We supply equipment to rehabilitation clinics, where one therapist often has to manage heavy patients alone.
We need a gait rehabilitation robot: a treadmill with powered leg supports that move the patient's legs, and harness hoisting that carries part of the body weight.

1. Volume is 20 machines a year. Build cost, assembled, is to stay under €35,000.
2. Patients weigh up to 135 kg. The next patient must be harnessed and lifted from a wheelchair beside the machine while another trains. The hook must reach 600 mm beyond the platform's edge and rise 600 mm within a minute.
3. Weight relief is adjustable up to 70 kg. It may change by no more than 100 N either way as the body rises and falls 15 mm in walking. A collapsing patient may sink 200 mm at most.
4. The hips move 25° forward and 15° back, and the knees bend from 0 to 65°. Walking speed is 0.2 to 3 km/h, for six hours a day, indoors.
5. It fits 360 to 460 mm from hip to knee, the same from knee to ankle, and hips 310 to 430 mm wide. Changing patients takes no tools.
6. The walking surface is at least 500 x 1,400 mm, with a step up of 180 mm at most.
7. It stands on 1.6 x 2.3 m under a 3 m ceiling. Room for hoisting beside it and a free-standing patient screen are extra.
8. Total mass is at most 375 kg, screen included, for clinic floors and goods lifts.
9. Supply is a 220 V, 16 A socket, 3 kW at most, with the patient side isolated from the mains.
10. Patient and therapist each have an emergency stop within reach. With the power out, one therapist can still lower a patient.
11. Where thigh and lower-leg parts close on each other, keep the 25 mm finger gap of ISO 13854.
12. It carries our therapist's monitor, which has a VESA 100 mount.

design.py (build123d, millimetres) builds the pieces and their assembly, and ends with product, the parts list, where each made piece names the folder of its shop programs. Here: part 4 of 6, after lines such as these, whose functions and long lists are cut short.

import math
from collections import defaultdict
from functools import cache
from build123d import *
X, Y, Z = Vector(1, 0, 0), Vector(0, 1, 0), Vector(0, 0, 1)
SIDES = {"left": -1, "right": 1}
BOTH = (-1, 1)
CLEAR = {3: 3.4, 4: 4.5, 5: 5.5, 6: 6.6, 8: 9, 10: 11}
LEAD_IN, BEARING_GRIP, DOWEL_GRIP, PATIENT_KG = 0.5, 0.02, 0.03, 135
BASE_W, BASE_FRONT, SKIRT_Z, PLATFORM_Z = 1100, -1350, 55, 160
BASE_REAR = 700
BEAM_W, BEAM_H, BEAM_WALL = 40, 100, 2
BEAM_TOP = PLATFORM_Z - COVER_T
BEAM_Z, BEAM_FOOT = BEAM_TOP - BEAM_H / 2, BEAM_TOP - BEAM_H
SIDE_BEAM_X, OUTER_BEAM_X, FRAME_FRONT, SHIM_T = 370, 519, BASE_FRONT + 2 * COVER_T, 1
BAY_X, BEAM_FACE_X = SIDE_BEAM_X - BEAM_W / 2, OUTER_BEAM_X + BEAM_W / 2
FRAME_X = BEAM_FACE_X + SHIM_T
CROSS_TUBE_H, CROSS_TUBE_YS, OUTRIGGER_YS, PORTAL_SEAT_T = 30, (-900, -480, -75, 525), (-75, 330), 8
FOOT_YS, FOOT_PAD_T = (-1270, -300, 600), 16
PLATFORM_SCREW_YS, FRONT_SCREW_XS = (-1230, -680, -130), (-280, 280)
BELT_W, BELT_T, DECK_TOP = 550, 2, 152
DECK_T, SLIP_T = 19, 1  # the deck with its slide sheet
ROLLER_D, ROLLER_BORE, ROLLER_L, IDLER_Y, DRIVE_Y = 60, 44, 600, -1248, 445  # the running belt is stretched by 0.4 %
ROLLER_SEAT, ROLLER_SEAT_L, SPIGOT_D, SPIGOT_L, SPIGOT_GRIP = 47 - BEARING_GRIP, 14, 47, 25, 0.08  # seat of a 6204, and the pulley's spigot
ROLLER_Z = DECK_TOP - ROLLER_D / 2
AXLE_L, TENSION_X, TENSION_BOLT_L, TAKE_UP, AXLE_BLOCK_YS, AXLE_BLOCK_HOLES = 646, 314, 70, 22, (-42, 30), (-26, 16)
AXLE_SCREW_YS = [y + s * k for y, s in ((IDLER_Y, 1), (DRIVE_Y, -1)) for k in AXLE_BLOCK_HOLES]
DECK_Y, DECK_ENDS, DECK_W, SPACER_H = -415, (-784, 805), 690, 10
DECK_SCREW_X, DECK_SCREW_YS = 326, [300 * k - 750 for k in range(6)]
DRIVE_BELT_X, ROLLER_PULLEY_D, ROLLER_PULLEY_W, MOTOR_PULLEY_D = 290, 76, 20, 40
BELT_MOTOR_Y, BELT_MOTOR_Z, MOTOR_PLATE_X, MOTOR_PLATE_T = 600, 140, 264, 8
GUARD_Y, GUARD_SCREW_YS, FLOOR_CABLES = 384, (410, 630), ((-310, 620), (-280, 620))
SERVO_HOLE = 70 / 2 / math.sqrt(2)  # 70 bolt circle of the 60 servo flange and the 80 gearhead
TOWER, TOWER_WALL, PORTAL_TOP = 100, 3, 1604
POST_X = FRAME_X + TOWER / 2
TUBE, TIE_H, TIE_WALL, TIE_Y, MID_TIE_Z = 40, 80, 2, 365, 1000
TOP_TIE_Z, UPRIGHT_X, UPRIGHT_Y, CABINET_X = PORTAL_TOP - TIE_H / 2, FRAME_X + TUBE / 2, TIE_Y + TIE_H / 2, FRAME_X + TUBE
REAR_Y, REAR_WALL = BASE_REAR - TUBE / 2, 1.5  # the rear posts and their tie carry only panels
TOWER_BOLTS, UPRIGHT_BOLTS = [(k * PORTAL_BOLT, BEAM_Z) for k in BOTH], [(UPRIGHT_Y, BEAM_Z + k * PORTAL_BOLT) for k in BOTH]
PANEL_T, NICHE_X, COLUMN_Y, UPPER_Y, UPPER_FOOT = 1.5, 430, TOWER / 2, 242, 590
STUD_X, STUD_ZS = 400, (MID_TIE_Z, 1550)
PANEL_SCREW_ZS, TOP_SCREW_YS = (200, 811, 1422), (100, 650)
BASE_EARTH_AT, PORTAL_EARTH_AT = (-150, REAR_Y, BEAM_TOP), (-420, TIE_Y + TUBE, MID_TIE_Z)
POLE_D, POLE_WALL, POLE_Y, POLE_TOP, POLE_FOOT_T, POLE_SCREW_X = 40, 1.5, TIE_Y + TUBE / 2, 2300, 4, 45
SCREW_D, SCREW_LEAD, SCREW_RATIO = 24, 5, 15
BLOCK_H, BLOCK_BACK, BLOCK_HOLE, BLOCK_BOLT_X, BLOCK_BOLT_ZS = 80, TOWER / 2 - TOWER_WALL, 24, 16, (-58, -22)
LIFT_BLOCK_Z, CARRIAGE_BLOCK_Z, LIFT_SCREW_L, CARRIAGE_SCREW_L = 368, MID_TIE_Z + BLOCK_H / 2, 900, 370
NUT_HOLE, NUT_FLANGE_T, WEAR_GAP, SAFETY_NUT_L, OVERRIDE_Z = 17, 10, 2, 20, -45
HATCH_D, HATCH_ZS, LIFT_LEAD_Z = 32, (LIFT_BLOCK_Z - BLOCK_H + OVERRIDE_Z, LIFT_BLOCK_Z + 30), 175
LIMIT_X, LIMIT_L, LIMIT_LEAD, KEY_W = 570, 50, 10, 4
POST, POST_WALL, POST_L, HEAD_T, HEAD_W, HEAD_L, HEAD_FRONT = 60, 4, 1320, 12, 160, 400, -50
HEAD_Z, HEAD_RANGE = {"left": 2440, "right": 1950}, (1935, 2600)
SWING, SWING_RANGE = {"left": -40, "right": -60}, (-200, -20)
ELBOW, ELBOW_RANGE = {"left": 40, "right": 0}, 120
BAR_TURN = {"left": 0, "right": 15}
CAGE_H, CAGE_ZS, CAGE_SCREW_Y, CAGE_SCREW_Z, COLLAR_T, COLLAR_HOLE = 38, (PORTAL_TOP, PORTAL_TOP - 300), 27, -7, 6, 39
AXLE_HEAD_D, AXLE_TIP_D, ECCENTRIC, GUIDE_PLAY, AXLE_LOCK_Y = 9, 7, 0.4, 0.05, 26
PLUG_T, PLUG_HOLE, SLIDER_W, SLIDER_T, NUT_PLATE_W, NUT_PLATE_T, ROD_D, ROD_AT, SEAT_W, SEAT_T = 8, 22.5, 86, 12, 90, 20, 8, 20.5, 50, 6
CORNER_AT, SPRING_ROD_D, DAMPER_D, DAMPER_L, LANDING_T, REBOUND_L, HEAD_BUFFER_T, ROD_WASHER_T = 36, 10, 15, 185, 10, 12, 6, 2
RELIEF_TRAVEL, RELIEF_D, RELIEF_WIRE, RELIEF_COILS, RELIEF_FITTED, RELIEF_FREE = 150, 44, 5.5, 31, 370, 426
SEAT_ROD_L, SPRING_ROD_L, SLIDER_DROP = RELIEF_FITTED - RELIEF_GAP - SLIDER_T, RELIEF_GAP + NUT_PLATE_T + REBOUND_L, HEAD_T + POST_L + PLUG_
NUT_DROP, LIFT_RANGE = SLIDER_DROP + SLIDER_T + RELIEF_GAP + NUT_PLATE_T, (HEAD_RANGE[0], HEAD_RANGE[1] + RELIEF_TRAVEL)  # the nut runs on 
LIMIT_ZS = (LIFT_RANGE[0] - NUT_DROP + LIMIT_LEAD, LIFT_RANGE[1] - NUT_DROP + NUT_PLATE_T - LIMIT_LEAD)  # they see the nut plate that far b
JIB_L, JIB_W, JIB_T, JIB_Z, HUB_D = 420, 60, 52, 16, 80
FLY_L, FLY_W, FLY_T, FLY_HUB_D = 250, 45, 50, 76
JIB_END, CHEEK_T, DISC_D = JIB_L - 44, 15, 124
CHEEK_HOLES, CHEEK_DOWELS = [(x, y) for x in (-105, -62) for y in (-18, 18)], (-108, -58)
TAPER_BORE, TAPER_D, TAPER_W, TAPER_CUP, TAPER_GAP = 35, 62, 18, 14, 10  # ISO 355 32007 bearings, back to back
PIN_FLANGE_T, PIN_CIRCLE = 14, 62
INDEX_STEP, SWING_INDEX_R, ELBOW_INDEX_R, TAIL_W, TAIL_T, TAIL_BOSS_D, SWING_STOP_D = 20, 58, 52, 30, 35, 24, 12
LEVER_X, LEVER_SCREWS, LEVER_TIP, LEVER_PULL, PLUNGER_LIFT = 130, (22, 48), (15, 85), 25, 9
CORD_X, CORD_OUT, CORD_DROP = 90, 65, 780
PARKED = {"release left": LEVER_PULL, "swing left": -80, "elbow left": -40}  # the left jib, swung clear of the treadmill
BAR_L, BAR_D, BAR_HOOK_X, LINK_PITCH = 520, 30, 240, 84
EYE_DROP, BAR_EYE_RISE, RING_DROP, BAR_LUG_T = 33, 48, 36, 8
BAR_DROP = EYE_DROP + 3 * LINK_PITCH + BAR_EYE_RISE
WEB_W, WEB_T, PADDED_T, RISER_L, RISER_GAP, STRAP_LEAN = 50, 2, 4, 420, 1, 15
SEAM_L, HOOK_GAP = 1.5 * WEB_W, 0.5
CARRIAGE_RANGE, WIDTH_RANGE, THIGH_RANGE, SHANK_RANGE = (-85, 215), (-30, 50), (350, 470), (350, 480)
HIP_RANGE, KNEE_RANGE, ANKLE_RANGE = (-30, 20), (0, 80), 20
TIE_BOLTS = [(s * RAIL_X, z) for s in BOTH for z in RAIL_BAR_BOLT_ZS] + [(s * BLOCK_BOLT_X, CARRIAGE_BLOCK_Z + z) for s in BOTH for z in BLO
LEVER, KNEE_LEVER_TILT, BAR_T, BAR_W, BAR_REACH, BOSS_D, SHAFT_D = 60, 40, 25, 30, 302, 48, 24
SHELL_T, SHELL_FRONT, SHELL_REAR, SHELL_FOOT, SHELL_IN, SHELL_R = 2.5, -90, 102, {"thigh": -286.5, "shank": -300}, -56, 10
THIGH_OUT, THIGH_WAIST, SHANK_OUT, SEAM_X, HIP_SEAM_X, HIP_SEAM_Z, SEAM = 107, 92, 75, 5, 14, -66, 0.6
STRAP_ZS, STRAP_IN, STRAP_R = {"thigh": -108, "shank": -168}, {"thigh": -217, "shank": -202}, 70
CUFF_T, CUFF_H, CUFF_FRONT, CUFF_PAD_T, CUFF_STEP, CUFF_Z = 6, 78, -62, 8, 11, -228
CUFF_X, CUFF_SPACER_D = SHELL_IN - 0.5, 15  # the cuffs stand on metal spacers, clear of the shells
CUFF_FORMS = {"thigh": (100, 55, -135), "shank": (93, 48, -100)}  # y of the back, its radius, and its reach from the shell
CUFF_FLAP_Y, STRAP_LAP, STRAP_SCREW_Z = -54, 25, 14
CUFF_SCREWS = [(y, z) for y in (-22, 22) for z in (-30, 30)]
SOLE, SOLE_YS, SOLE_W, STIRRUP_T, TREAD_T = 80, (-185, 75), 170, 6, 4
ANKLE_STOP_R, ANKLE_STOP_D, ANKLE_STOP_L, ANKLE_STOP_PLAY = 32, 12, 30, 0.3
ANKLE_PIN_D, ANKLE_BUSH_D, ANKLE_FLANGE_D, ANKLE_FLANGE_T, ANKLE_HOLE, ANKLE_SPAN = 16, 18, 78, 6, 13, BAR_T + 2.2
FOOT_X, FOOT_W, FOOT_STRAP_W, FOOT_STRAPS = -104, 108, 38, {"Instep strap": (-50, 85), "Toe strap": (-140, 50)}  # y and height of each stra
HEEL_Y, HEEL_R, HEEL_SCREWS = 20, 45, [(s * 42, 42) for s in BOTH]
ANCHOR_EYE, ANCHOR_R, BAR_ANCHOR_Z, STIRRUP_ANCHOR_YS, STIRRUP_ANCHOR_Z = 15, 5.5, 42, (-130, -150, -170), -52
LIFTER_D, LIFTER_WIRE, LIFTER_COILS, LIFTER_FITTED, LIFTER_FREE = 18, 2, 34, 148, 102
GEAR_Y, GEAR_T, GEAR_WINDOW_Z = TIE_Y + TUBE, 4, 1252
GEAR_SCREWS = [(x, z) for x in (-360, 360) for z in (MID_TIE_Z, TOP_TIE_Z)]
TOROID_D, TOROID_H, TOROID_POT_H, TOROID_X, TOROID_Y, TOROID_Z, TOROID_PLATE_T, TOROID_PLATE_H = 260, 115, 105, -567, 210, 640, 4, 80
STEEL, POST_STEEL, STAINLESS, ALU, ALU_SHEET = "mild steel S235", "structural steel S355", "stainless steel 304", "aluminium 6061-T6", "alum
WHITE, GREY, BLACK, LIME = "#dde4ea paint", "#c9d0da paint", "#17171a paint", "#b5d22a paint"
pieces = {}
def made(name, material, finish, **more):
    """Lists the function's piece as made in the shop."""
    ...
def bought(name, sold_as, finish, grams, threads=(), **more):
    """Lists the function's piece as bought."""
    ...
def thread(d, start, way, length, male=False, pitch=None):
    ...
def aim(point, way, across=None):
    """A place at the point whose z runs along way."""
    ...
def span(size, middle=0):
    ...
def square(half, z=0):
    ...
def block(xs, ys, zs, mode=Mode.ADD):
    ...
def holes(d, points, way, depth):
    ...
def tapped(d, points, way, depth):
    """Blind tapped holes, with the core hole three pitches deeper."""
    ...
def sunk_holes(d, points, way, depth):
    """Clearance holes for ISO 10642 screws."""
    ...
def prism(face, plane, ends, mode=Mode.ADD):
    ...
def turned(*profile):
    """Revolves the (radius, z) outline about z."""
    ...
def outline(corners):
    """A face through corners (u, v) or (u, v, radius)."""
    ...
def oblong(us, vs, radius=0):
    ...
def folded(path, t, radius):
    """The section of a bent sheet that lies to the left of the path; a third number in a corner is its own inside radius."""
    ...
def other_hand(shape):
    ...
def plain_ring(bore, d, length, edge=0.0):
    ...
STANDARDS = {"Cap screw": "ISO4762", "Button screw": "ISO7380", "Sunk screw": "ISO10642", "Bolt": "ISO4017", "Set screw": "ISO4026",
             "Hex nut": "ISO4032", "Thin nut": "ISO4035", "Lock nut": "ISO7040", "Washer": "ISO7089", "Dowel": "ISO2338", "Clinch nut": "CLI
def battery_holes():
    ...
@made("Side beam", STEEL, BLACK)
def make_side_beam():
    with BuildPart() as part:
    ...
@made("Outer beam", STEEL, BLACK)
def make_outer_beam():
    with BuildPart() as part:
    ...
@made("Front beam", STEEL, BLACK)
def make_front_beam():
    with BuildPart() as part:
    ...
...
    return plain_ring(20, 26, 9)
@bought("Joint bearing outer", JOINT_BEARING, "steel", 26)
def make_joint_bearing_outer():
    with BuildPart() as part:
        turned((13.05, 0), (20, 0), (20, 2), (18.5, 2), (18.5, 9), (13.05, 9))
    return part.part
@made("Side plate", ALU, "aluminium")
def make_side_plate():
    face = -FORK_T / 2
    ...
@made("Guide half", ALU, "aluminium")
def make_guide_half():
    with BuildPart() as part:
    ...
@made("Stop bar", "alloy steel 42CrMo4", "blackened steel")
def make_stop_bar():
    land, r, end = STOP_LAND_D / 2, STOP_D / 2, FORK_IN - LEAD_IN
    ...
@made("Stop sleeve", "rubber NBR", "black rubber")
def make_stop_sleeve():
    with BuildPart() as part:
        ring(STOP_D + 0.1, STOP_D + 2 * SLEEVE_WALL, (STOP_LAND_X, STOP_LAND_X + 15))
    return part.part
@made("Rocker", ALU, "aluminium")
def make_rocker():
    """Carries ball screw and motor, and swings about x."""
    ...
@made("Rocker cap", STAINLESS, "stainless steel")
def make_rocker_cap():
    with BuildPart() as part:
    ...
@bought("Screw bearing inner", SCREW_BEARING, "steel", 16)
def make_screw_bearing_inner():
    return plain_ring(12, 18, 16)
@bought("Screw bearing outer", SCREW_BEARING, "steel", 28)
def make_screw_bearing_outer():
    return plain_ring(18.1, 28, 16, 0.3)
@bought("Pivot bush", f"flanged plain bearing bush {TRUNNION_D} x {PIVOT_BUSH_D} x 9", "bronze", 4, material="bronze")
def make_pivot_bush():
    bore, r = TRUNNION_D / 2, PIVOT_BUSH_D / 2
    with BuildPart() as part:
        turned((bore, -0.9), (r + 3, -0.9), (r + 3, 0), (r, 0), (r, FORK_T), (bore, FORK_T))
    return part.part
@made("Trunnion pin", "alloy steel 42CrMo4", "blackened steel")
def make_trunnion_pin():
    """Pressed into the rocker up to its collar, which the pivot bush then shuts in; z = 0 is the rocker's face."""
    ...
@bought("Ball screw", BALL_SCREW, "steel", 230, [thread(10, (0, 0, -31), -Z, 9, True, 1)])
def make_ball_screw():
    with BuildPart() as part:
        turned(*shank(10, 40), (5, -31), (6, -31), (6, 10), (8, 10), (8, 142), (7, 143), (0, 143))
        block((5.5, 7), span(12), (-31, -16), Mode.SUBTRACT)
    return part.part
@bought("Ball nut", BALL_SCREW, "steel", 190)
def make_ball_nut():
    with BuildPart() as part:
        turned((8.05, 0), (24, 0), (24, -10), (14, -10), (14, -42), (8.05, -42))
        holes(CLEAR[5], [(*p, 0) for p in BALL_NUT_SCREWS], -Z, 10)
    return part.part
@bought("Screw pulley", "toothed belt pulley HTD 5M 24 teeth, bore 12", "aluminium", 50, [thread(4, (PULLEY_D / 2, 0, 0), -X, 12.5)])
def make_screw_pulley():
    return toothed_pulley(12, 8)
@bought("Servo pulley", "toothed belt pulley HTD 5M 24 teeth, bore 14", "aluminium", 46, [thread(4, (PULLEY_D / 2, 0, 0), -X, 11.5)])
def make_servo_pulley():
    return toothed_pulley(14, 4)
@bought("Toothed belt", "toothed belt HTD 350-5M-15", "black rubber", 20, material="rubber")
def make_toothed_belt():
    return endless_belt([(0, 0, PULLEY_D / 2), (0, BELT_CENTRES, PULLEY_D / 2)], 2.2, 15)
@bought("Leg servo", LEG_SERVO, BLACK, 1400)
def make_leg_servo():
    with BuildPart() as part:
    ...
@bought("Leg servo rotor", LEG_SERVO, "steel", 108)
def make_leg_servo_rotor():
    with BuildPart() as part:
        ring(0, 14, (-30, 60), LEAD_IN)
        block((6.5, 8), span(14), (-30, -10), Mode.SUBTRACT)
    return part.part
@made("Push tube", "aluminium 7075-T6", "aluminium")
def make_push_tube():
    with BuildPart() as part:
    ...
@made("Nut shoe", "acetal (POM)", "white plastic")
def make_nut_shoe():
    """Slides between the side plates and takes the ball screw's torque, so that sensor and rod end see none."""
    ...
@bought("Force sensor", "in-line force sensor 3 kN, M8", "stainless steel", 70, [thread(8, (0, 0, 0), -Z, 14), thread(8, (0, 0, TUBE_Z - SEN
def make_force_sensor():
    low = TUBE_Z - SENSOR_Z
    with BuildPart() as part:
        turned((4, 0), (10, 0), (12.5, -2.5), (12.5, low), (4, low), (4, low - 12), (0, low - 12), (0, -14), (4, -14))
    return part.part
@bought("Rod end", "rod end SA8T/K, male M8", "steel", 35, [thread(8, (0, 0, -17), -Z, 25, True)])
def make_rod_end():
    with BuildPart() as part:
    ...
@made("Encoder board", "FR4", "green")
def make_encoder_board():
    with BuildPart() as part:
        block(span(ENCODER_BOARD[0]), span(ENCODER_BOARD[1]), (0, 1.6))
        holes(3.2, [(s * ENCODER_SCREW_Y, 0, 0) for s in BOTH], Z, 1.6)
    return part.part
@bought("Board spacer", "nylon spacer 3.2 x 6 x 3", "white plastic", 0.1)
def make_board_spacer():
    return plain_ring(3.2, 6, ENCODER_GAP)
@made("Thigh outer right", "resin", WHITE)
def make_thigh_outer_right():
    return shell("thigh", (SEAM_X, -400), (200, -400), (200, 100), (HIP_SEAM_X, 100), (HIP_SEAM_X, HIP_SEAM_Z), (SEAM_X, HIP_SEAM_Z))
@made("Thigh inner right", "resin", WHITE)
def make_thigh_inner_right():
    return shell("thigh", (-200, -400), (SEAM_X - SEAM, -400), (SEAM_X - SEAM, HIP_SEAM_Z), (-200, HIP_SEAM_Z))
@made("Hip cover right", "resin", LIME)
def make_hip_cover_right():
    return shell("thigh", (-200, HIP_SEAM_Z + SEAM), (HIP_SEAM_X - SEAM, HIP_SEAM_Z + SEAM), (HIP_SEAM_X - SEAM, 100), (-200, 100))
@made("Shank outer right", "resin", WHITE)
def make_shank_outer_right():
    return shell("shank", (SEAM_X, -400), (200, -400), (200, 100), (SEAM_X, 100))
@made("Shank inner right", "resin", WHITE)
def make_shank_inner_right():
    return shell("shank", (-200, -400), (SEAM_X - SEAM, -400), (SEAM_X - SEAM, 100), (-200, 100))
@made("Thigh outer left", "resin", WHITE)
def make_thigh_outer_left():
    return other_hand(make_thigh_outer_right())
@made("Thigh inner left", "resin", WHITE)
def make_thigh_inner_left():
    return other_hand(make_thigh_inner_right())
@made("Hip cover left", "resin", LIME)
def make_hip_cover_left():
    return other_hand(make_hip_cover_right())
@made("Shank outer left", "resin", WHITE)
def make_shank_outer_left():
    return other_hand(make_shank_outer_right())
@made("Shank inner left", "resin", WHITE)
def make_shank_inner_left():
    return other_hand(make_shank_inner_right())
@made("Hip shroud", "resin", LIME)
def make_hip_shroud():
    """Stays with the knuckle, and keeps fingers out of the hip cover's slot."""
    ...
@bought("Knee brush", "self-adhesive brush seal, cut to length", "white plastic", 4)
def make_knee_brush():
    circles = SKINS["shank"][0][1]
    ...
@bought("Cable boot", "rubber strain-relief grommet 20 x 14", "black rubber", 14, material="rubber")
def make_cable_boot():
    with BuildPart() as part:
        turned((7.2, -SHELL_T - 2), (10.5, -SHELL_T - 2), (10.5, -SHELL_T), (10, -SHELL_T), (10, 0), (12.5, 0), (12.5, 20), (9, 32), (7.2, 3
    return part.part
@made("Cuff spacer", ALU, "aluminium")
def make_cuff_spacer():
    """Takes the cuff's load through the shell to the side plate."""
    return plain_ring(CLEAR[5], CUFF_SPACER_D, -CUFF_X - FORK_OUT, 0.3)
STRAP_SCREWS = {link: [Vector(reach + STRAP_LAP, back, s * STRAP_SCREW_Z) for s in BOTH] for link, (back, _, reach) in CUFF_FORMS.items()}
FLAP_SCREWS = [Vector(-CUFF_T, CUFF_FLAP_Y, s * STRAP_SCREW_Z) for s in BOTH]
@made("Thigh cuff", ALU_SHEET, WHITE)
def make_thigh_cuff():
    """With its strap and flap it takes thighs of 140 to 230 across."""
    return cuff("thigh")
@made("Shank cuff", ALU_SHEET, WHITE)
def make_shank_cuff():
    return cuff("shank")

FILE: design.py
def cuff_pad(link):
    back, radius, reach = CUFF_FORMS[link]
    with BuildPart() as part:
        prism(folded([(-CUFF_T, CUFF_FLAP_Y + 9), (-CUFF_T, back - CUFF_T), (reach, back - CUFF_T)], CUFF_PAD_T, radius - CUFF_PAD_T), Plane.XY, span(CUFF_H + 10))
        with BuildSketch(Plane.YZ.offset(-CUFF_T)), Locations(*CUFF_SCREWS):
            SlotCenterToCenter(2 * CUFF_STEP, 9.5)
        extrude(amount=-CUFF_PAD_T, mode=Mode.SUBTRACT)
    return part.part


@made("Thigh pad", "foam", "#4a4a5c fabric")
def make_thigh_pad():
    return cuff_pad("thigh")


@made("Shank pad", "foam", "#4a4a5c fabric")
def make_shank_pad():
    return cuff_pad("shank")


STRAP_CORNERS = {link: (x - CUFF_X, SHELL_FRONT - 2 * WEB_T, 40) for link, x in STRAP_IN.items()}


def cuff_strap(link):
    """Goes from the cuff's back round the leg, and closes on the flap by hook and loop."""
    (x, y, _), (back, _, reach) = STRAP_CORNERS[link], CUFF_FORMS[link]
    with BuildPart() as part:
        prism(folded([(reach + STRAP_LAP + 12, back + WEB_T), (x, back + WEB_T), STRAP_CORNERS[link], (-25, y)], WEB_T, 22), Plane.XY, span(WEB_W))
        holes(CLEAR[4], STRAP_SCREWS[link], Y, WEB_T)
    return part.part


def cuff_flap(link):
    x, y, radius = Vector(STRAP_CORNERS[link]) + Vector(1, 1, -1) * (WEB_T + HOOK_GAP)
    with BuildPart() as part:
        prism(folded([(x, 60), (x, y, radius), (-CUFF_T, y), (-CUFF_T, CUFF_FLAP_Y + 8)], WEB_T, 15), Plane.XY, span(WEB_W))
        holes(CLEAR[4], FLAP_SCREWS, -X, WEB_T)
    return part.part


@made("Cuff strap", "fabric", "#4a4a5c fabric")
def make_cuff_strap():
    return cuff_strap("thigh")


@made("Cuff flap", "fabric", "#4a4a5c fabric")
def make_cuff_flap():
    return cuff_flap("thigh")


@made("Calf strap", "fabric", "#4a4a5c fabric")
def make_calf_strap():
    return cuff_strap("shank")


@made("Calf flap", "fabric", "#4a4a5c fabric")
def make_calf_flap():
    return cuff_flap("shank")


def leg_strap(link, out, height):
    return band((STRAP_IN[link], out + WEB_T), (SHELL_FRONT - 2 * WEB_T - HOOK_GAP, SHELL_REAR + WEB_T), (STRAP_R, SHELL_R), WEB_T, height)


@made("Thigh strap", "fabric", "#4a4a5c fabric")
def make_thigh_strap():
    return leg_strap("thigh", THIGH_WAIST, 70)


@made("Shank strap", "fabric", "#4a4a5c fabric")
def make_shank_strap():
    return leg_strap("shank", SHANK_OUT, WEB_W)


# ---------------------------------------------------------------- ankle

STIRRUP_X = -ANKLE_SPAN / 2


@made("Ankle bar", ALU, "aluminium")
def make_ankle_bar():
    with BuildPart() as part:
        block(span(BAR_T), span(BAR_W), (-18, BAR_REACH))
        length_track(SHANK_RANGE)
        holes(ANKLE_BUSH_D, [(-BAR_T / 2, 0, 0)], X, BAR_T)
        holes(ANKLE_STOP_D - DOWEL_GRIP, [(-BAR_T / 2, 0, ANKLE_STOP_R)], X, BAR_T)
        tapped(6, [(0, -BAR_W / 2, BAR_ANCHOR_Z)], Y, 9)
    return part.part


@made("Stirrup right", ALU_SHEET, BLACK)
def make_stirrup_right():
    """Carries the whole shoe; in stance its tread lies on the belt, so that the patient's weight goes straight to the deck."""
    (toe, heel), under = SOLE_YS, -SOLE - STIRRUP_T
    with BuildPart() as part:
        prism(folded([(STIRRUP_X - SOLE_W, under), (STIRRUP_X, under), (STIRRUP_X, -60)], STIRRUP_T, 9), Plane.XZ, (-heel, -toe))
        fillet(part.edges().filter_by(Axis.Z).group_by(Axis.X)[0], 20)
        prism(outline([(toe, -60), (heel, -60), (heel, -40, 20), (0, 89, 45), (-heel, -40, 30), (toe, -40, 10)]), Plane.YZ, (STIRRUP_X - STIRRUP_T, STIRRUP_X))
        holes(ANKLE_PIN_D, [(STIRRUP_X, 0, 0)], -X, STIRRUP_T)
        holes(6, [(STIRRUP_X, y, z) for y, z, _ in square(ANKLE_HOLE)] + [(STIRRUP_X, y, STIRRUP_ANCHOR_Z) for y in STIRRUP_ANCHOR_YS], -X, STIRRUP_T)
        holes(4, [(FOOT_X + x, HEEL_Y + y, under) for x, y in HEEL_SCREWS], Z, STIRRUP_T)
        with BuildSketch(Plane.YZ.offset(STIRRUP_X)):
            SlotArc(Edge.make_circle(ANKLE_STOP_R, start_angle=90 - ANKLE_RANGE, end_angle=90 + ANKLE_RANGE), ANKLE_STOP_D + ANKLE_STOP_PLAY)
        extrude(amount=-STIRRUP_T, mode=Mode.SUBTRACT)
        with BuildSketch(Plane.XY.offset(under)), Locations(*[(FOOT_X, y) for y, _ in FOOT_STRAPS.values()]), GridLocations(FOOT_W - 3, 0, 2, 1):
            RectangleRounded(7, FOOT_STRAP_W + 4, 2)
        extrude(amount=STIRRUP_T, mode=Mode.SUBTRACT)
    return part.part


@made("Stirrup left", ALU_SHEET, BLACK)
def make_stirrup_left():
    return other_hand(make_stirrup_right())


@made("Tread", "rubber NR", "black rubber")
def make_tread():
    with BuildPart() as part:
        prism(oblong(span(FOOT_W + 36), SOLE_YS, 20), Plane.XY, (-TREAD_T, 0))
        for y, _ in FOOT_STRAPS.values():
            prism(oblong(span(FOOT_W + 6), span(FOOT_STRAP_W + 4, y), 2), Plane.XY, (-TREAD_T, 0), Mode.SUBTRACT)
    return part.part


def foot_strap(name):
    """Is glued under the sole, runs up through its slots, and closes over the shoe by hook and loop."""
    half, top, under = FOOT_W / 2, FOOT_STRAPS[name][1], -STIRRUP_T - WEB_T
    lap = top - WEB_T - HOOK_GAP
    with BuildPart() as part:
        prism(folded([(30, lap), (-half, lap, 20), (-half, under), (half, under), (half, top, 20), (-30, top)], WEB_T, WEB_T), Plane.XZ, span(FOOT_STRAP_W))
    return part.part


@made("Instep strap", "fabric", WEBBING)
def make_instep_strap():
    return foot_strap("Instep strap")


@made("Toe strap", "fabric", WEBBING)
def make_toe_strap():
    return foot_strap("Toe strap")


@made("Heel cup", "PA12", "black plastic")
def make_heel_cup():
    with BuildPart() as part:
        turned((HEEL_R, 0), (HEEL_R + 4, 0), (HEEL_R + 4, 35, 1.5), (HEEL_R, 35, 1.5))
        block(span(4 * HEEL_R), (-2 * HEEL_R, 5), (0, 35), Mode.SUBTRACT)
        prism(oblong(span(2 * HEEL_R + 18), (5, HEEL_R + 8), 3), Plane.XY, (0, 4))
        holes(2 * HEEL_R, [(0, 0, 0)], Z, 4)
        holes(CLEAR[4], [(*p, 0) for p in HEEL_SCREWS], Z, 4)
    return part.part


@made("Ankle pin", "alloy steel 42CrMo4", "nickel")
def make_ankle_pin():
    """Its flat flange covers the stop's slot, and is all that faces the patient's ankle."""
    r, rim, end = ANKLE_PIN_D / 2 - 0.02, ANKLE_FLANGE_D / 2, STIRRUP_T + ANKLE_SPAN
    with BuildPart() as part:
        turned((0, -ANKLE_FLANGE_T), (rim - 12, -ANKLE_FLANGE_T), (rim, -2), (rim, 0), (r, 0), (r, end - LEAD_IN), (r - LEAD_IN, end), (0, end))
        tapped(10, [(0, 0, end)], -Z, 17)
        sunk_holes(6, square(ANKLE_HOLE, -ANKLE_FLANGE_T), Z, ANKLE_FLANGE_T)
    return part.part


@bought("Ankle stop", f"hardened dowel pin ISO 8734 A {ANKLE_STOP_D} x {ANKLE_STOP_L}", "steel", 26)
def make_ankle_stop():
    """Takes the patient's whole weight on the toes at push-off."""
    return plain_ring(0, ANKLE_STOP_D, ANKLE_STOP_L, LEAD_IN)


@bought("Ankle bush", "flanged plain bearing bush 16 x 18 x 12", "bronze", 7, material="bronze")
def make_ankle_bush():
    with BuildPart() as part:
        turned((ANKLE_PIN_D / 2, -1), (12, -1), (12, 0), (ANKLE_BUSH_D / 2, 0), (ANKLE_BUSH_D / 2, 10.5), (ANKLE_BUSH_D / 2 - 0.3, 11), (ANKLE_PIN_D / 2, 11))
    return part.part


@bought("Spring anchor", "spring anchor eye M6", "stainless steel", 7, [thread(6, (0, 0, 0), -Z, 6, True)])
def make_spring_anchor():
    with BuildPart() as part:
        turned((0, -6), (3, -6), (3, 0), (5, 0), (5, 3), (2, 5), (1.5, ANCHOR_EYE - ANCHOR_R), (0, ANCHOR_EYE - ANCHOR_R))
        eye(ANCHOR_R, 3.5, ANCHOR_EYE)
    return part.part


@made("Lifter spring", "spring steel", "blackened steel")
def make_lifter_spring():
    return plain_ring(LIFTER_D - 2 * LIFTER_WIRE, LIFTER_D, LIFTER_FITTED)


# ---------------------------------------------------------------- putting it together

# Screws on legs, jibs and drives that have no lock nut go in with thread locker
places, bodies = defaultdict(list), {"frame": []}
joins, joints, stops, loops, couples, springs, bends, drives, tools, cables = ([] for _ in range(10))

pieces["Roller bearing inner"] = pieces["Roller bearing outer"] = {"bought": "BEARING 6204"}


class Bench:
    """A unit that is built step by step in coordinates of its own."""

    def __init__(self, name, body, at=Location(), steps=None):
        self.name, self.body, self.at, self.steps = name, body, at, [] if steps is None else steps

    def on(self, body=None, at=Location()):
        """The same unit, seen from another body or origin."""
        return Bench(self.name, body or self.body, self.at * at, self.steps)

    def aside(self, name, body=None, at=Location()):
        return Bench(name, body or self.body, self.at * at)

    def point(self, *p):
        return [round(v, 4) for v in (self.at * Pos(*p)).position]

    def way(self, v):
        return [round(c, 6) for c in (self.at * Pos(v)).position - self.at.position]

    def copy(self, name, at=Location(), body=None):
        kind, _, size = name.rpartition(" ")
        if kind in STANDARDS:
            pieces[name] = {"bought": f"{STANDARDS[kind]} {size}"}
        places[name].append(self.at * at)
        copy = f"{name}-{len(places[name])}"
        bodies.setdefault(body or self.body, []).append(copy)
        return copy

    def step(self, copies, way=None, travel=100, **more):
        if isinstance(way, list):
            more["path"] = [self.way(move) for move in way]
        elif way is not None:
            more.update({"from": self.way(way), "travel": travel})
        self.steps.append({"put": copies, **more})
        return copies

    def put_all(self, name, ats, way=None, travel=100, join=None, **more):
        copies = self.step([self.copy(name, at) for at in ats], way, travel, **more)
        if join:
            joins.extend([copy, other, join[0]] for copy in copies for other in join[1:])
        return copies

    def put(self, name, at=Location(), way=None, travel=100, join=None, **more):
        return self.put_all(name, [at], way, travel, join, **more)[0]

    def screws(self, name, points, way, join=None, **more):
        """Screws, nuts or washers that sit at the points and come from way."""
        length = float(name.rpartition("x")[2]) if "x" in name.rpartition(" ")[2] and "nut" not in name else 20
        return self.put_all(name, [aim(p, way) for p in points], way, length + 2, join, **more)

    def rivet_nuts(self, d, points, way, wall):
        self.put_all(f"Rivet nut M{d}", [aim(p, -way) for p in points], way, 20, ("crimp", wall))  # upset behind the wall

    def pair(self, fixed, moving, body, at, way, travel=100, moving_at=None):
        """The fixed and the moving part of a bought unit."""
        return self.step([self.copy(fixed, at), self.copy(moving, moving_at or at, body)], way, travel)

    def group(self, unit):
        self.steps.append({"group": unit.name, "steps": unit.steps})
        return "@" + unit.name

    def fit(self, unit, way=None, travel=100):
        self.step([self.group(unit)], way, travel)

    def joint(self, name, kind, moves, at, axis, **more):
        joints.append({"name": name, "type": kind, "on": self.body, "moves": moves, "at": self.point(*at), "axis": self.way(axis), **more})


def placed(name, shape):
    return [at * shape for at in places[name]]


def stop(joint, at, first, second):
    stops.append({"joint": joint, "at": at, "between": [first, second]})


def build_base(site):
    """The MIG-welded base on its feet."""
    front = site.put("Front beam", Pos(0, FRAME_FRONT + BEAM_W / 2, BEAM_Z))
    beams = site.put_all("Side beam", [Pos(s * SIDE_BEAM_X, 0, BEAM_Z) for s in BOTH], Z, 150, ("weld", front))
    rear = site.put("Rear beam", Pos(0, REAR_Y, BEAM_Z), Y, 100, ("weld", *beams))
    tubes = site.put_all("Cross tube", [Pos(0, y, BEAM_FOOT + CROSS_TUBE_H / 2) for y in CROSS_TUBE_YS], Z, 150, ("weld", *beams))
    site.put("Motor plate", Pos(MOTOR_PLATE_X, BELT_MOTOR_Y, BELT_MOTOR_Z), Z, 150, ("weld", tubes[-1], rear))
    sides = []
    for s, beam in zip(BOTH, beams):
        angle = site.put("Deck angle", aim((s * BAY_X, DECK_Y, DECK_TOP - DECK_T - SPACER_H), -Z, Y * -s), Z, 150, ("weld", beam))
        riggers = site.put_all("Outrigger", [Pos(s * (SIDE_BEAM_X + OUTER_BEAM_X) / 2, y, BEAM_Z) for y in OUTRIGGER_YS], Z, 150, ("weld", beam))
        outer = site.put("Outer beam", Pos(s * OUTER_BEAM_X, 0, BEAM_Z), X * s, 100, ("weld", front, rear, *riggers))
        site.put_all("Screw sleeve", [aim((s * BAY_X, y, ROLLER_Z), X * s) for y in AXLE_SCREW_YS], [X * (45 * s), Z * 150], join=("weld", beam))
        site.put_all("Portal sleeve", [aim((s * BEAM_FACE_X, *p), X * -s) for p in TOWER_BOLTS + UPRIGHT_BOLTS], X * s, 50, ("weld", outer))
        sides.append((s, beam, outer, angle))
        site.put_all("Foot pad", [Pos(s * OUTER_BEAM_X, y, BEAM_FOOT) for y in FOOT_YS], X * s, 100, ("weld", outer))
        site.put_all("Portal seat", [Pos(s * BEAM_FACE_X, y, BEAM_FOOT) for y in (0, UPRIGHT_Y, REAR_Y)], X * s, 100, ("weld", outer))
    site.rivet_nuts(4, [(x, FRAME_FRONT + BEAM_W / 2, BEAM_TOP) for x in FRONT_SCREW_XS], Z, front)
    site.rivet_nuts(4, [(0, BASE_REAR, BEAM_Z)], Y, rear)
    for s, beam, outer, angle in sides:
        for x, tube in ((SIDE_BEAM_X, beam), (OUTER_BEAM_X, outer)):
            site.rivet_nuts(4, [(s * x, y, BEAM_TOP) for y in PLATFORM_SCREW_YS], Z, tube)
            if s > 0:
                site.rivet_nuts(6, [(x, y, BEAM_TOP) for _, y, _ in battery_holes()], Z, tube)
        site.rivet_nuts(4, [(s * SIDE_BEAM_X, y, BEAM_FOOT) for y in GUARD_SCREW_YS], -Z, beam)
        site.rivet_nuts(6, [(s * BEAM_FACE_X, REAR_Y, BEAM_Z)], X * s, outer)
        site.rivet_nuts(6, [(s * DECK_SCREW_X, DECK_Y + y, DECK_TOP - DECK_T - SPACER_H) for y in DECK_SCREW_YS], Z, angle)
    site.put("Frame earth stud", Pos(*BASE_EARTH_AT), Z, 50, ("weld", rear))
    guard = site.put("Belt guard", Pos(0, 0, BEAM_FOOT - PANEL_T), -Z, 100)
    site.screws("Button screw M4x12", [(s * SIDE_BEAM_X, y, BEAM_FOOT - PANEL_T) for s in BOTH for y in GUARD_SCREW_YS], -Z)
    site.put_all("Cord grip", [Pos(*p, BEAM_FOOT - PANEL_T) for p in FLOOR_CABLES], Z, 150, ("snap", guard))
    for k, (x, y) in enumerate((s * OUTER_BEAM_X, y) for s in BOTH for y in FOOT_YS):
        foot = site.aside(f"foot {k + 1}", at=Pos(x, y, 0))
        foot.put("Levelling foot")
        foot.put("Thin nut M16", Pos(0, 0, BEAM_FOOT - FOOT_PAD_T - 8), Z, 50)
        site.fit(foot, -Z, 40)


def build_roller(site, name, piece, y, inward):
    """A roller on its axle between two axle blocks; inward is the way to the other roller."""
    unit = site.aside(name, at=Pos(0, y, ROLLER_Z))
    turning = unit.on(name)
    tube = turning.put(piece, aim((0, 0, 0), X))
    pulley = turning.put("Roller pulley", aim((DRIVE_BELT_X, 0, 0), X), X, 40, ("press", tube)) if inward < 0 else None
    axle = None
    for s, housing in zip(BOTH, (tube, pulley or tube)):
        inner, outer = unit.pair("Roller bearing inner", "Roller bearing outer", name, aim((s * (ROLLER_L / 2 - ROLLER_SEAT_L), 0, 0), X * s), X * s, 50)
        axle = axle or unit.put("Roller axle", aim((0, 0, 0), X), X, AXLE_L)
        joins.extend([[inner, axle, "press"], [outer, housing, "press"]])
    for s in BOTH:
        unit.put("Axle block", aim((s * BAY_X, 0, 0), Z * (-s * inward), X * -s), X * s, 40)
    unit.put_all("Tension bolt", [aim((s * TENSION_X, AXLE_BLOCK_YS[0] * inward, 0), Y * -inward) for s in BOTH], Y * -inward, TENSION_BOLT_L + 2)
    site.fit(unit, Z, 150)
    for s in BOTH:
        site.screws("Cap screw M8x55", [(s * (BAY_X + BEAM_W), y + inward * k, ROLLER_Z) for k in AXLE_BLOCK_HOLES], X * s)
    return tube, pulley


def build_treadmill(site):
    axis, flange = lambda x, y, z: aim((x, y, z), X), (MOTOR_PLATE_X, BELT_MOTOR_Y, BELT_MOTOR_Z)
    motor = site.pair("Belt motor", "Belt motor shaft", "belt motor", aim(flange, X, -Z), [X * -50, Z * 150], moving_at=axis(*flange))
    site.screws("Cap screw M6x16", [(MOTOR_PLATE_X + MOTOR_PLATE_T, BELT_MOTOR_Y + y, BELT_MOTOR_Z + z) for y, z, _ in square(SERVO_HOLE)], X)
    shaft = site.on("belt motor", Pos(DRIVE_BELT_X, BELT_MOTOR_Y, BELT_MOTOR_Z))
    small = shaft.put("Motor pulley", axis(0, 0, 0), [X * 35, Z * 100])
    shaft.put("Set screw M6x8", Pos(0, 0, 16.5), Z, 15)
    idler, _ = build_roller(site, "idler roller", "Roller", IDLER_Y, 1)
    driver, large = build_roller(site, "drive roller", "Drive roller", DRIVE_Y, -1)
    drive_belt = site.put("Drive belt", axis(DRIVE_BELT_X, DRIVE_Y, ROLLER_Z), in_place="wound")  # endless, and slipped on with the roller
    spots = [(s * DECK_SCREW_X, DECK_Y + y) for y in DECK_SCREW_YS for s in BOTH]
    for name, some in (("Rigid spacer", spots[:2]), ("Soft spacer", spots[2:])):
        site.put_all(name, [Pos(x, y, DECK_TOP - DECK_T - SPACER_H) for x, y in some], Z)
    deck = site.aside("deck")
    board = deck.put("Deck", aim((0, DECK_Y, DECK_TOP - SLIP_T), Z, Y))
    deck.put("Slide sheet", aim((0, DECK_Y, DECK_TOP), Z, Y), Z, 50, ("glue", board))
    deck.put("Nip guard", Pos(0, GUARD_Y - 3, DECK_TOP - DECK_T), -Z, 50, ("glue", board))
    site.fit(deck, Z)
    belt = site.put("Running belt", axis(0, DRIVE_Y, ROLLER_Z), in_place="wound")  # endless, and slipped over deck and rollers before they are screwed down
    site.put_all("Edge strip", [aim((s * DECK_SCREW_X, DECK_Y, DECK_TOP), Z, Y * -s) for s in BOTH], Z)
    site.screws("Sunk screw M6x45", [(x, y, PLATFORM_Z - 1) for x, y in spots], Z)
    site.joint("belt", "hinge", "drive roller", (0, DRIVE_Y, ROLLER_Z), -X)
    site.joint("idler", "hinge", "idler roller", (0, IDLER_Y, ROLLER_Z), -X)
    site.joint("belt motor", "hinge", "belt motor", (MOTOR_PLATE_X, BELT_MOTOR_Y, BELT_MOTOR_Z), -X)
    couples.append({"follows": "idler", "drive": "belt", "between": [idler, driver], "belt": belt})
    couples.append({"follows": "belt motor", "drive": "belt", "between": [small, large], "belt": drive_belt})
    drives.append({"joint": "belt", "by": motor, "rated": 20, "peak": 40, "speed": 1890})


def build_portal(site):
    """Towers, uprights and ties are MIG-welded, then lowered over the base and bolted to it."""
    unit = site.aside("portal")
    middle = unit.put("Middle tie", Pos(0, POLE_Y, MID_TIE_Z))
    uprights = [unit.put("Upright", aim((s * UPRIGHT_X, UPRIGHT_Y, 0), Z, X * s), X * s, 60, ("weld", middle)) for s in BOTH]
    top = unit.put("Top tie", Pos(0, POLE_Y, TOP_TIE_Z), Z, 100, ("weld", *uprights))
    rails = [unit.put("Top rail", Pos(s * UPRIGHT_X, 0, PORTAL_TOP - TUBE / 2), Z, 60, ("weld", upright, top)) for s, upright in zip(BOTH, uprights)]
    rear = unit.put("Rear tie", Pos(0, REAR_Y, PORTAL_TOP - TUBE / 2), Z, 60, ("weld", *rails))
    posts = []
    for (side, s), top_rail, upright in zip(SIDES.items(), rails, uprights):
        post = unit.put("Rear post", Pos(s * UPRIGHT_X, REAR_Y, 0), Y, 60, ("weld", top_rail))
        tower = unit.put(f"Tower {side}", Pos(s * POST_X, 0, 0), -Y, 60, ("weld", top_rail))
        unit.put("Side rail", Pos(s * UPRIGHT_X, 0, BEAM_Z), X * s, TOWER + 10, ("weld", tower, upright))
        if s < 0:
            unit.put("Transformer plate", Pos(TOROID_X, 0, TOROID_Z), -X, TOWER + 10, ("weld", tower, upright))
        posts.append(post)
        for name, spots, tube in (("Tower sleeve", TOWER_BOLTS, tower), ("Portal sleeve", UPRIGHT_BOLTS, upright), ("Post sleeve", [(REAR_Y, BEAM_Z)], post)):
            unit.put_all(name, [aim((s * FRAME_X, *p), X * s) for p in spots], X * s, TOWER + 10, ("weld", tube))
    for z, beam in zip(STUD_ZS, (middle, top)):
        unit.put_all("Screw sleeve", [aim((x, TIE_Y, k), Y) for x, k in TIE_BOLTS if abs(k - z) < TIE_H], -Y, 500, ("weld", beam))
        unit.put_all("Panel stud", [aim((s * STUD_X, UPPER_Y + PANEL_T, z), Y) for s in BOTH], -Y, 450, ("weld", beam))
    unit.put("Frame earth stud", aim(PORTAL_EARTH_AT, Y), Y, 400, ("weld", middle))
    unit.rivet_nuts(6, [(s * POLE_SCREW_X, POLE_Y, PORTAL_TOP) for s in BOTH], Z, top)
    unit.rivet_nuts(4, [(0, BASE_REAR, PORTAL_TOP - TUBE / 2)], Y, rear)
    for z, beam in ((MID_TIE_Z, middle), (TOP_TIE_Z, top)):
        unit.rivet_nuts(4, [(x, GEAR_Y, z) for x, k in GEAR_SCREWS if k == z], Y, beam)
    for s, top_rail, upright, post in zip(BOTH, rails, uprights, posts):
        for y, tube in ((TOP_SCREW_YS[0], top_rail), (UPRIGHT_Y, upright), (REAR_Y, post)):
            unit.rivet_nuts(4, [(s * CABINET_X, y, z) for k, z in SIDE_SCREWS if k == y], X * s, tube)
        unit.rivet_nuts(4, [(s * UPRIGHT_X, BASE_REAR, z) for z in PANEL_SCREW_ZS], Y, post)
        unit.rivet_nuts(4, [(s * UPRIGHT_X, y, PORTAL_TOP) for y in TOP_SCREW_YS], Z, top_rail)
    site.fit(unit, Z, 200)
    for s in BOTH:
        site.put("Tower shim", Pos(s * BEAM_FACE_X, 0, 0) * Rot(0, 0, 90 - 90 * s), [Z * (BEAM_H + 10), Y * -500])
        site.put_all("Post shim", [Pos(s * BEAM_FACE_X, y, 0) * Rot(0, 0, 90 - 90 * s) for y in (UPRIGHT_Y, REAR_Y)], [Z * (BEAM_H + 10), Y * -100, X * (200 * s)])
        site.screws("Bolt M12x160", [(s * (FRAME_X + TOWER), *p) for p in TOWER_BOLTS], X * s)
        site.screws("Bolt M12x100", [(s * CABINET_X, *p) for p in UPRIGHT_BOLTS], X * s)
        site.screws("Washer M6", [(s * CABINET_X, REAR_Y, BEAM_Z)], X * s)
        site.screws("Cap screw M6x55", [(s * (CABINET_X + 1.6), REAR_Y, BEAM_Z)], X * s)
        site.screws("Lock nut M12", [(s * (BEAM_FACE_X - BEAM_W), *p) for p in TOWER_BOLTS + UPRIGHT_BOLTS], X * -s)


def build_screw_drive(unit, name, screw):
    """Bearing, coupling, block and gear motor on the foot of a lead screw; the origin is the block's top."""
    turning = unit.on(f"{name} screw")
    cap = unit.put("Block cap", Pos(), -Z, 60)
    _, inner = unit.pair("Thrust bearing outer", "Thrust bearing inner", turning.body, Pos(0, 0, -17.5), -Z, 60)
    joins.append([inner, screw, "press"])
    turning.put("Shaft nut", Pos(0, 0, -22.5), -Z, 40)
    coupling = turning.put("Coupling", Pos(0, 0, -64), -Z, 40, ("clamp", screw))
    unit.put("Screw block", Pos(), -Z, 90)
    unit.screws("Cap screw M5x12", square(BLOCK_HOLE, 3), Z)
    motor = unit.pair("Gearmotor", "Gearmotor shaft", turning.body, Pos(0, 0, -BLOCK_H), -Z, 50)
    joins.append([coupling, motor[1], "clamp"])
    unit.screws("Cap screw M5x16", square(BLOCK_HOLE, -BLOCK_H - 8), -Z)
    unit.joint(turning.body, "hinge", turning.body, (0, 0, 0), Z)
    drives.append({"joint": name, "by": motor, "rated": 3000, "peak": 4500, "speed": round(3000 / 60 / SCREW_RATIO * SCREW_LEAD, 1), "brake": True})
    return cap


def build_cage(tower, name, s, z):
    """A cage with its four rollers, each on an eccentric axle that a set screw locks."""
    unit = tower.aside(name, "frame", aim((0, 0, z), Z, X if s > 0 else Y))
    cage = unit.put("Roller cage")
    for k, at in enumerate(GUIDE_AXLES):
        body, axis = f"{name} roller {k + 1}", unit.on(at=at)
        axis.on(body).put("Guide roller", Pos(ECCENTRIC, 0, 0), X, 40)
        axis.put("Guide axle", Pos(), Z, 90)
        axis.put("Set screw M4x6", AXLE_LOCK, X, 20)
        axis.joint(body, "hinge", body, (ECCENTRIC, 0, 0), Z)
    for out, along in ((X, Y), (Y, X)):
        unit.put_all("Cage shim", [aim(out * CAGE_SIDES[0] - Z * (CAGE_H / 2), -out, along * k) for k in BOTH], -out, 20, ("glue", cage))
    return unit


def build_spring_pack(lift, side, plate_z, plug_z):
    """Slider and nut plate, with the spring, the dampers and the buffers between them."""
    slider_z, spring_z, seat_z, rod_z = plug_z - SLIDER_T, plate_z + NUT_PLATE_T, plug_z + SEAT_ROD_L, plate_z - REBOUND_L
    pack = lift.aside(f"spring pack {side}")
    slider = pack.put("Post slider", Pos(0, 0, slider_z))
    pack.put_all("Seat rod", [Pos(*p, plug_z) for p in SEAT_SPOTS], Z, 40)
    pack.screws("Sunk screw M4x20", [(*p, slider_z) for p in SEAT_SPOTS], -Z)
    pack.put_all("Spring rod", [Pos(*p, rod_z) for p in ROD_SPOTS], -Z, 40)
    pack.screws("Cap screw M5x16", [(*p, plug_z - SLIDER_T / 2) for p in ROD_SPOTS], Z)
    pack.put("Head buffer", Pos(0, 0, plug_z), Z, SEAT_ROD_L + 10, ("glue", slider))
    base = pack.aside(f"nut plate {side}", f"lift nut {side}")
    nut_plate = base.put("Nut plate", Pos(0, 0, plate_z))
    landing = base.put("Landing ring", Pos(0, 0, spring_z), Z, 20, ("glue", nut_plate))
    pack.fit(base, -Z, 40)
    sleeves = pack.put_all("Rebound sleeve", [Pos(*p, rod_z) for p in ROD_SPOTS], -Z, 20)
    pack.screws("Rod washer", [(*p, rod_z) for p in ROD_SPOTS], -Z)
    pack.screws("Cap screw M5x12", [(*p, rod_z - ROD_WASHER_T) for p in ROD_SPOTS], -Z)
    lower = pack.on(base.body)
    for p in DAMPER_SPOTS:
        lower.pair("Damper tube", "Damper rod", pack.body, Pos(*p, plate_z), -Z, SPRING_ROD_L + 10, Pos(*p, slider_z))
    spring = lower.put("Relief spring", Pos(0, 0, spring_z), Z, RELIEF_FREE)
    pack.put("Spring seat", Pos(0, 0, seat_z), Z, 80)
    pack.screws("Cap screw M4x16", [(*p, seat_z + SEAT_T) for p in SEAT_SPOTS], Z)

    lower.joint(f"relief {side}", "slide", pack.body, (0, 0, slider_z), Z, range=[-RELIEF_TRAVEL, 0])
    stop(f"relief {side}", 0, sleeves[0], nut_plate)
    stop(f"relief {side}", -RELIEF_TRAVEL, slider, landing)
    springs.append({"copy": spring, "from": [lower.body, pack.point(0, 0, spring_z)], "to": [pack.body, pack.point(0, 0, seat_z)]})
    return pack


def build_lift(site, side, s):
    """The post in its roller cages, on its relief spring and screw, lowered into the tower as one."""
    name, head = f"lift {side}", HEAD_Z[side]
    plug_z, plate_z = head - SLIDER_DROP, head - NUT_DROP
    tower = site.on(at=Pos(s * POST_X, 0, 0))
    unit = tower.aside(name, f"post {side}")
    post = unit.put("Post", Pos(0, 0, head - HEAD_T))
    plate = unit.put("Head plate", Pos(0, 0, head - HEAD_T / 2) * Rot(0, 90 + 90 * s, 0), Z, 40, ("weld", post))  # TIG
    unit.put("Post plug", Pos(0, 0, plug_z), -Z, 40, ("weld", post))  # TIG, dressed flush
    pins = unit.put_all("Dowel 12x26", [Pos(-s * x, y, head - HEAD_T) for x, y in SWING_STOPS], Z, 40, ("press", plate))
    cages = [build_cage(tower, f"{level} guide {side}", s, z) for level, z in zip(("upper", "lower"), CAGE_ZS)]
    cages[0].put("Post collar", Pos(), Z, 20)
    cages[0].screws("Button screw M4x12", [(*p, COLLAR_T) for p in COLLAR_SPOTS], Z)
    for cage in cages:
        unit.fit(cage, -Z, POST_L)
    unit.fit(build_spring_pack(unit, side, plate_z, plug_z), -Z, RELIEF_FITTED)
    unit.screws("Sunk screw M5x20", [(*p, plug_z - SLIDER_T) for p in PLUG_SPOTS], -Z)

    drive, turn = unit.on(f"lift nut {side}"), Pos(0, 0, plate_z) * Rot(0, 0, 45)
    nut, screw = drive.pair("Lift nut", "Lift screw", f"{name} screw", turn, -Z, LIFT_SCREW_L + DAMPER_L, Pos(0, 0, LIFT_BLOCK_Z))
    drive.on(at=turn).screws("Cap screw M6x25", square(NUT_HOLE, -NUT_FLANGE_T), -Z)
    cap = build_screw_drive(drive.on("frame", Pos(0, 0, LIFT_BLOCK_Z)), name, screw)
    tower.fit(unit, Z, PORTAL_TOP)
    tower.screws("Cap screw M8x16", [(k * BLOCK_BOLT_X, TOWER / 2, LIFT_BLOCK_Z + z) for k in BOTH for z in BLOCK_BOLT_ZS], Y)
    tower.screws("Button screw M6x12", [(s * TOWER / 2, k * CAGE_SCREW_Y, z + CAGE_SCREW_Z) for k in BOTH for z in CAGE_ZS], X * s)
    tower.put_all("Hatch plug", [aim((s * BLOCK_BACK, 0, z), X * s) for z in HATCH_ZS], X * s, 20, ("snap", f"Tower {side}-1"))
    site.put("Wall grommet", aim((s * LIMIT_X, BLOCK_BACK, LIFT_LEAD_Z), Y), Y, 20, ("snap", f"Tower {side}-1"))
    site.screws("Limit switch", [(s * LIMIT_X, BLOCK_BACK, z) for z in LIMIT_ZS], Y)
    site.put_all("Thin nut M8x1", [aim((s * LIMIT_X, TOWER / 2, z), Y) for z in LIMIT_ZS], Y, LIMIT_L)

    # Under a light load the head buffer meets the lower cage at the top of HEAD_RANGE, and the rest of the nut's way goes into the spring.
    tower.joint(name, "slide", drive.body, (0, 0, plate_z), Z, range=[z - head for z in LIFT_RANGE], after={f"relief {side}": -RELIEF_TRAVEL})
    stop(name, LIFT_RANGE[0] - head, nut, cap)
    couples.append({"follows": f"{name} screw", "drive": name, "ratio": -360 / SCREW_LEAD, "between": [screw, nut], "unit": True})
    return plate, pins


def fit_jib_bearings(arm, hub, inner_body):
    """Two tapered bearings and their spacer go into a hub from below."""
    inners = []
    for z, way in ((BEARING_STACK, -Z), (0, Z)):
        outer, inner = arm.pair("Jib bearing outer", "Jib bearing inner", inner_body, aim((0, 0, z), way), -Z, 60)
        joins.append([outer, hub, "press"])
        inners.append(inner)
        if z:
            arm.put("Bearing spacer", Pos(0, 0, TAPER_W), -Z, 60)
    return inners


def fit_plunger(arm, name, x, z, side):
    _, pin = arm.pair("Plunger body", "Plunger pin", name, Pos(x, 0, z), Z, 70)
    arm.joint(name, "slide", name, (x, 0, z), Z, range=[0, PLUNGER_LIFT])
    couples.append({"follows": name, "drive": f"release {side}", "ratio": PLUNGER_LIFT / LEVER_PULL, "cable": True})
    return pin


def build_jib(site, side, s, head_plate, stop_pins):
    head = site.on(f"post {side}", Pos(s * POST_X, 0, HEAD_Z[side]))
    shoulder_pin = head.put("Shoulder pin", Pos(), Z, 60)
    head.screws("Cap screw M8x18", [(*p, PIN_FLANGE_T - 7) for p in PIN_SCREWS], Z)

    jib = head.aside(f"jib {side}", f"jib {side}", Rot(0, 0, SWING[side]) * Pos(0, 0, JIB_Z))
    arm = jib.put("Jib arm")
    joins.extend([inner, shoulder_pin, "press"] for inner in fit_jib_bearings(jib, arm, head.body))
    jib.put("Pin bush", Pos(-SWING_INDEX_R, 0, 1 - JIB_Z), -Z, 30, ("press", arm))
    for z, way in ((0, -Z), (JIB_T, Z)):
        jib.put_all("Dowel 10x26", [Pos(JIB_L + x, 0, z - 13) for x in CHEEK_DOWELS], way, 40, ("press", arm))
    disc = jib.put("Index disc", Pos(JIB_L, 0, -CHEEK_T), -Z, 40)
    jib.screws("Button screw M8x30", [(JIB_L + x, y, -CHEEK_T) for x, y in CHEEK_HOLES], -Z)
    elbow_pin = jib.put("Elbow pin", Pos(JIB_L, 0, 0), Z, 80)

    fly = jib.aside(f"fly {side}", f"fly {side}", Pos(JIB_L, 0, 1) * Rot(0, 0, ELBOW[side]))
    fly_arm = fly.put("Fly arm")
    joins.extend([inner, elbow_pin, "press"] for inner in fit_jib_bearings(fly, fly_arm, jib.body))
    fly.put("Pin bush", Pos(ELBOW_INDEX_R, 0, 0), -Z, 30, ("press", fly_arm))
    tip = fly.on(at=Pos(FLY_L, 0, 0))
    tip.put("Swivel bush", Pos(), -Z, 30, ("press", fly_arm))
    tip.put("Load cell", Pos(0, 0, TIP_FLOOR), Z, 60, ("glue", fly_arm))
    hanger = tip.on(f"hanger {side}", Rot(0, 0, BAR_TURN[side] - SWING[side] - ELBOW[side]) * Pos(0, 0, -1 - JIB_Z))
    tackle = hanger.aside(hanger.body)
    hook, rings = build_hanger(tackle, side)
    hanger.fit(tackle, -Z, 60)
    hanger.put("Swivel bearing", Pos(0, 0, JIB_Z + TIP_FLOOR + 16), Z, 50)
    hanger.put("Castle nut", Pos(0, 0, JIB_Z + TIP_FLOOR + 16 + SWIVEL_BEARING_T), Z, 50)
    hanger.put("Cross pin", aim((-9, 0, JIB_Z + CROSS_PIN_Z), X), X, 40, ("press", hook))
    cap = tip.put("Tip cap", Pos(0, 0, TIP_RIM), Z, 30)
    tip.put("Small grommet", Pos(CELL_LEAD_X, 0, FLY_T), Z, 20, ("snap", cap))
    tip.screws("Button screw M4x20", [(*p, TIP_RIM + TIP_CAP_H) for p in TIP_SCREWS], Z)
    jib.fit(fly, Z, 150)
    jib.put("Elbow washer", Pos(JIB_L, 0, 1 + BEARING_STACK), Z, 40)
    jib.put("Elbow cheek", Pos(JIB_L, 0, JIB_T), Z, 40)
    jib.screws("Button screw M8x30", [(JIB_L + x, y, JIB_T + CHEEK_T) for x, y in CHEEK_HOLES], Z)
    locks = [fit_plunger(jib, f"swing lock {side}", -SWING_INDEX_R, TAIL_T, side), fit_plunger(Bench(jib.name, fly.body, fly.at, jib.steps), f"elbow lock {side}", ELBOW_INDEX_R, FLY_T, side)]
    mount = jib.on(at=aim((LEVER_X, -s * JIB_W / 2, JIB_T / 2), Y * -s))
    mount.pair("Lever base", "Release lever", f"release {side}", Pos(), Z, 40, Pos(0, 0, 20))
    mount.screws("Cap screw M5x12", [(x, 0, 4) for x in LEVER_SCREWS], Z)
    mount.put("Cord eye", Pos(CORD_X - LEVER_X, 0, 0), Z, 20)
    head.fit(jib, Z, 150)
    Bench(head.name, jib.body, jib.at, head.steps).put("Cord knob", Pos(CORD_X, -s * (JIB_W / 2 + CORD_OUT), -CORD_DROP), -Z, 30)
    head.put("Shim washer", Pos(0, 0, JIB_Z + BEARING_STACK - SHIM_T), Z, 40)  # sets the bearings' preload, so that the screw tightens on the pin
    head.put("Shoulder cap", Pos(0, 0, JIB_Z + BEARING_STACK), Z, 40)
    head.screws("Sunk screw M10x30", [(0, 0, JIB_Z + BEARING_STACK + 14)], Z)

    mount.joint(f"release {side}", "hinge", f"release {side}", (0, 0, 20), -Y, range=[0, LEVER_PULL])
    swing_to = lambda angle: (angle if s < 0 else -180 - angle) - SWING[side]
    elbow_to = lambda angle: -s * angle - ELBOW[side]
    along_fly = SWING[side] + ELBOW[side] - BAR_TURN[side]
    free = {**(PARKED if s > 0 else {}), f"lift {side}": HEAD_Z["left"] - HEAD_Z[side], f"release {side}": LEVER_PULL}
    head.joint(f"swing {side}", "hinge", jib.body, (0, 0, JIB_Z), Z, range=sorted(map(swing_to, SWING_RANGE)), after={**free, f"elbow {side}": elbow_to(-110), f"swivel {side}": along_fly + s * 15}, holds_by=[locks[0], head_plate])
    jib.joint(f"elbow {side}", "hinge", fly.body, (JIB_L, 0, 0), Z, range=sorted(elbow_to(k * ELBOW_RANGE) for k in BOTH), after={**free, f"swing {side}": swing_to(-110), f"swivel {side}": along_fly}, holds_by=[locks[1], disc])
    tip.joint(f"swivel {side}", "hinge", hanger.body, (0, 0, 0), Z, after={**free, f"swing {side}": swing_to(-110)}, holds_by="hand")
    for angle, pin in zip(SWING_RANGE, stop_pins):
        stop(f"swing {side}", swing_to(angle), arm, pin)
    for k in BOTH:
        stop(f"elbow {side}", elbow_to(k * ELBOW_RANGE), fly_arm, arm)
    tools.append({"on": hook, "at": hanger.point(0, 0, -EYE_DROP), "payload_kg": PATIENT_KG})
    build_harness(site.on(hanger.body, hanger.at * Pos(0, 0, -BAR_DROP - BAR_EYE_RISE - LINK_PITCH - RING_DROP)), side, rings)
    return head, jib, fly, mount


def clip_on(link, *ends):
    """A carabiner; its gate is held open for the eyes that come into its top and its bottom, each alone or with its group."""
    hook, gate = link.pair("Carabiner", "Carabiner gate", None, Pos(), None)
    for (eye_copy, *group), k in zip(ends, BOTH):
        link.step(group or [eye_copy], [Vector(7, 0, 11.5 * k), X * 70], aside={gate: link.way(X * -26.5)})  # the gate swings in on its rivet
        joins.append([eye_copy, hook, "linked"])


def build_hanger(hanger, side):
    """The swivel eye, a link between two carabiners, and the spreader bar with a carabiner and a ring at each end."""
    upper = hanger.aside(f"swivel eye {side}", at=Pos(0, 0, -EYE_DROP))
    swivel_eye = hanger.copy("Hanger eye", Pos(0, 0, JIB_Z) * Rot(0, 0, 90))
    oval = upper.copy("Oval link", Pos(0, 0, -LINK_PITCH) * Rot(0, 0, 90))
    clip_on(upper, [swivel_eye], [oval])
    bar = hanger.aside(f"spreader {side}", at=Pos(0, 0, -BAR_DROP))
    rod = bar.put("Spreader bar")
    lug = bar.put("Bar lug", Pos(), X, 300)
    bar.screws("Set screw M4x10", [(0, BAR_D / 2 + 10, 0)], Y)
    rings = []
    for s in BOTH:
        bar.put("Lug collar", aim((s * BAR_LUG_T / 2, 0, 0), X * s), X * s, 300, ("clamp", rod))
        bar.put("Bar collar", aim((s * BAR_HOOK_X, 0, 0), X, -Z), X * s, 60)
        end = bar.aside(f"spreader {side} end {s + 2}", at=Pos(s * BAR_HOOK_X, 0, 0))
        rings.append(end.copy("Strap ring", Pos(0, 0, -BAR_EYE_RISE - LINK_PITCH)))
        clip_on(end.on(at=Pos(0, 0, -BAR_EYE_RISE) * Rot(0, 0, 90)), [end.copy("Bar eye", aim((0, 0, -20), -Z))], rings[-1:])
        bar.fit(end, -Z, 30)
    clip_on(hanger.on(at=Pos(0, 0, -EYE_DROP - 2 * LINK_PITCH)), [oval, hanger.group(upper)], [lug, hanger.group(bar)])
    return swivel_eye, rings
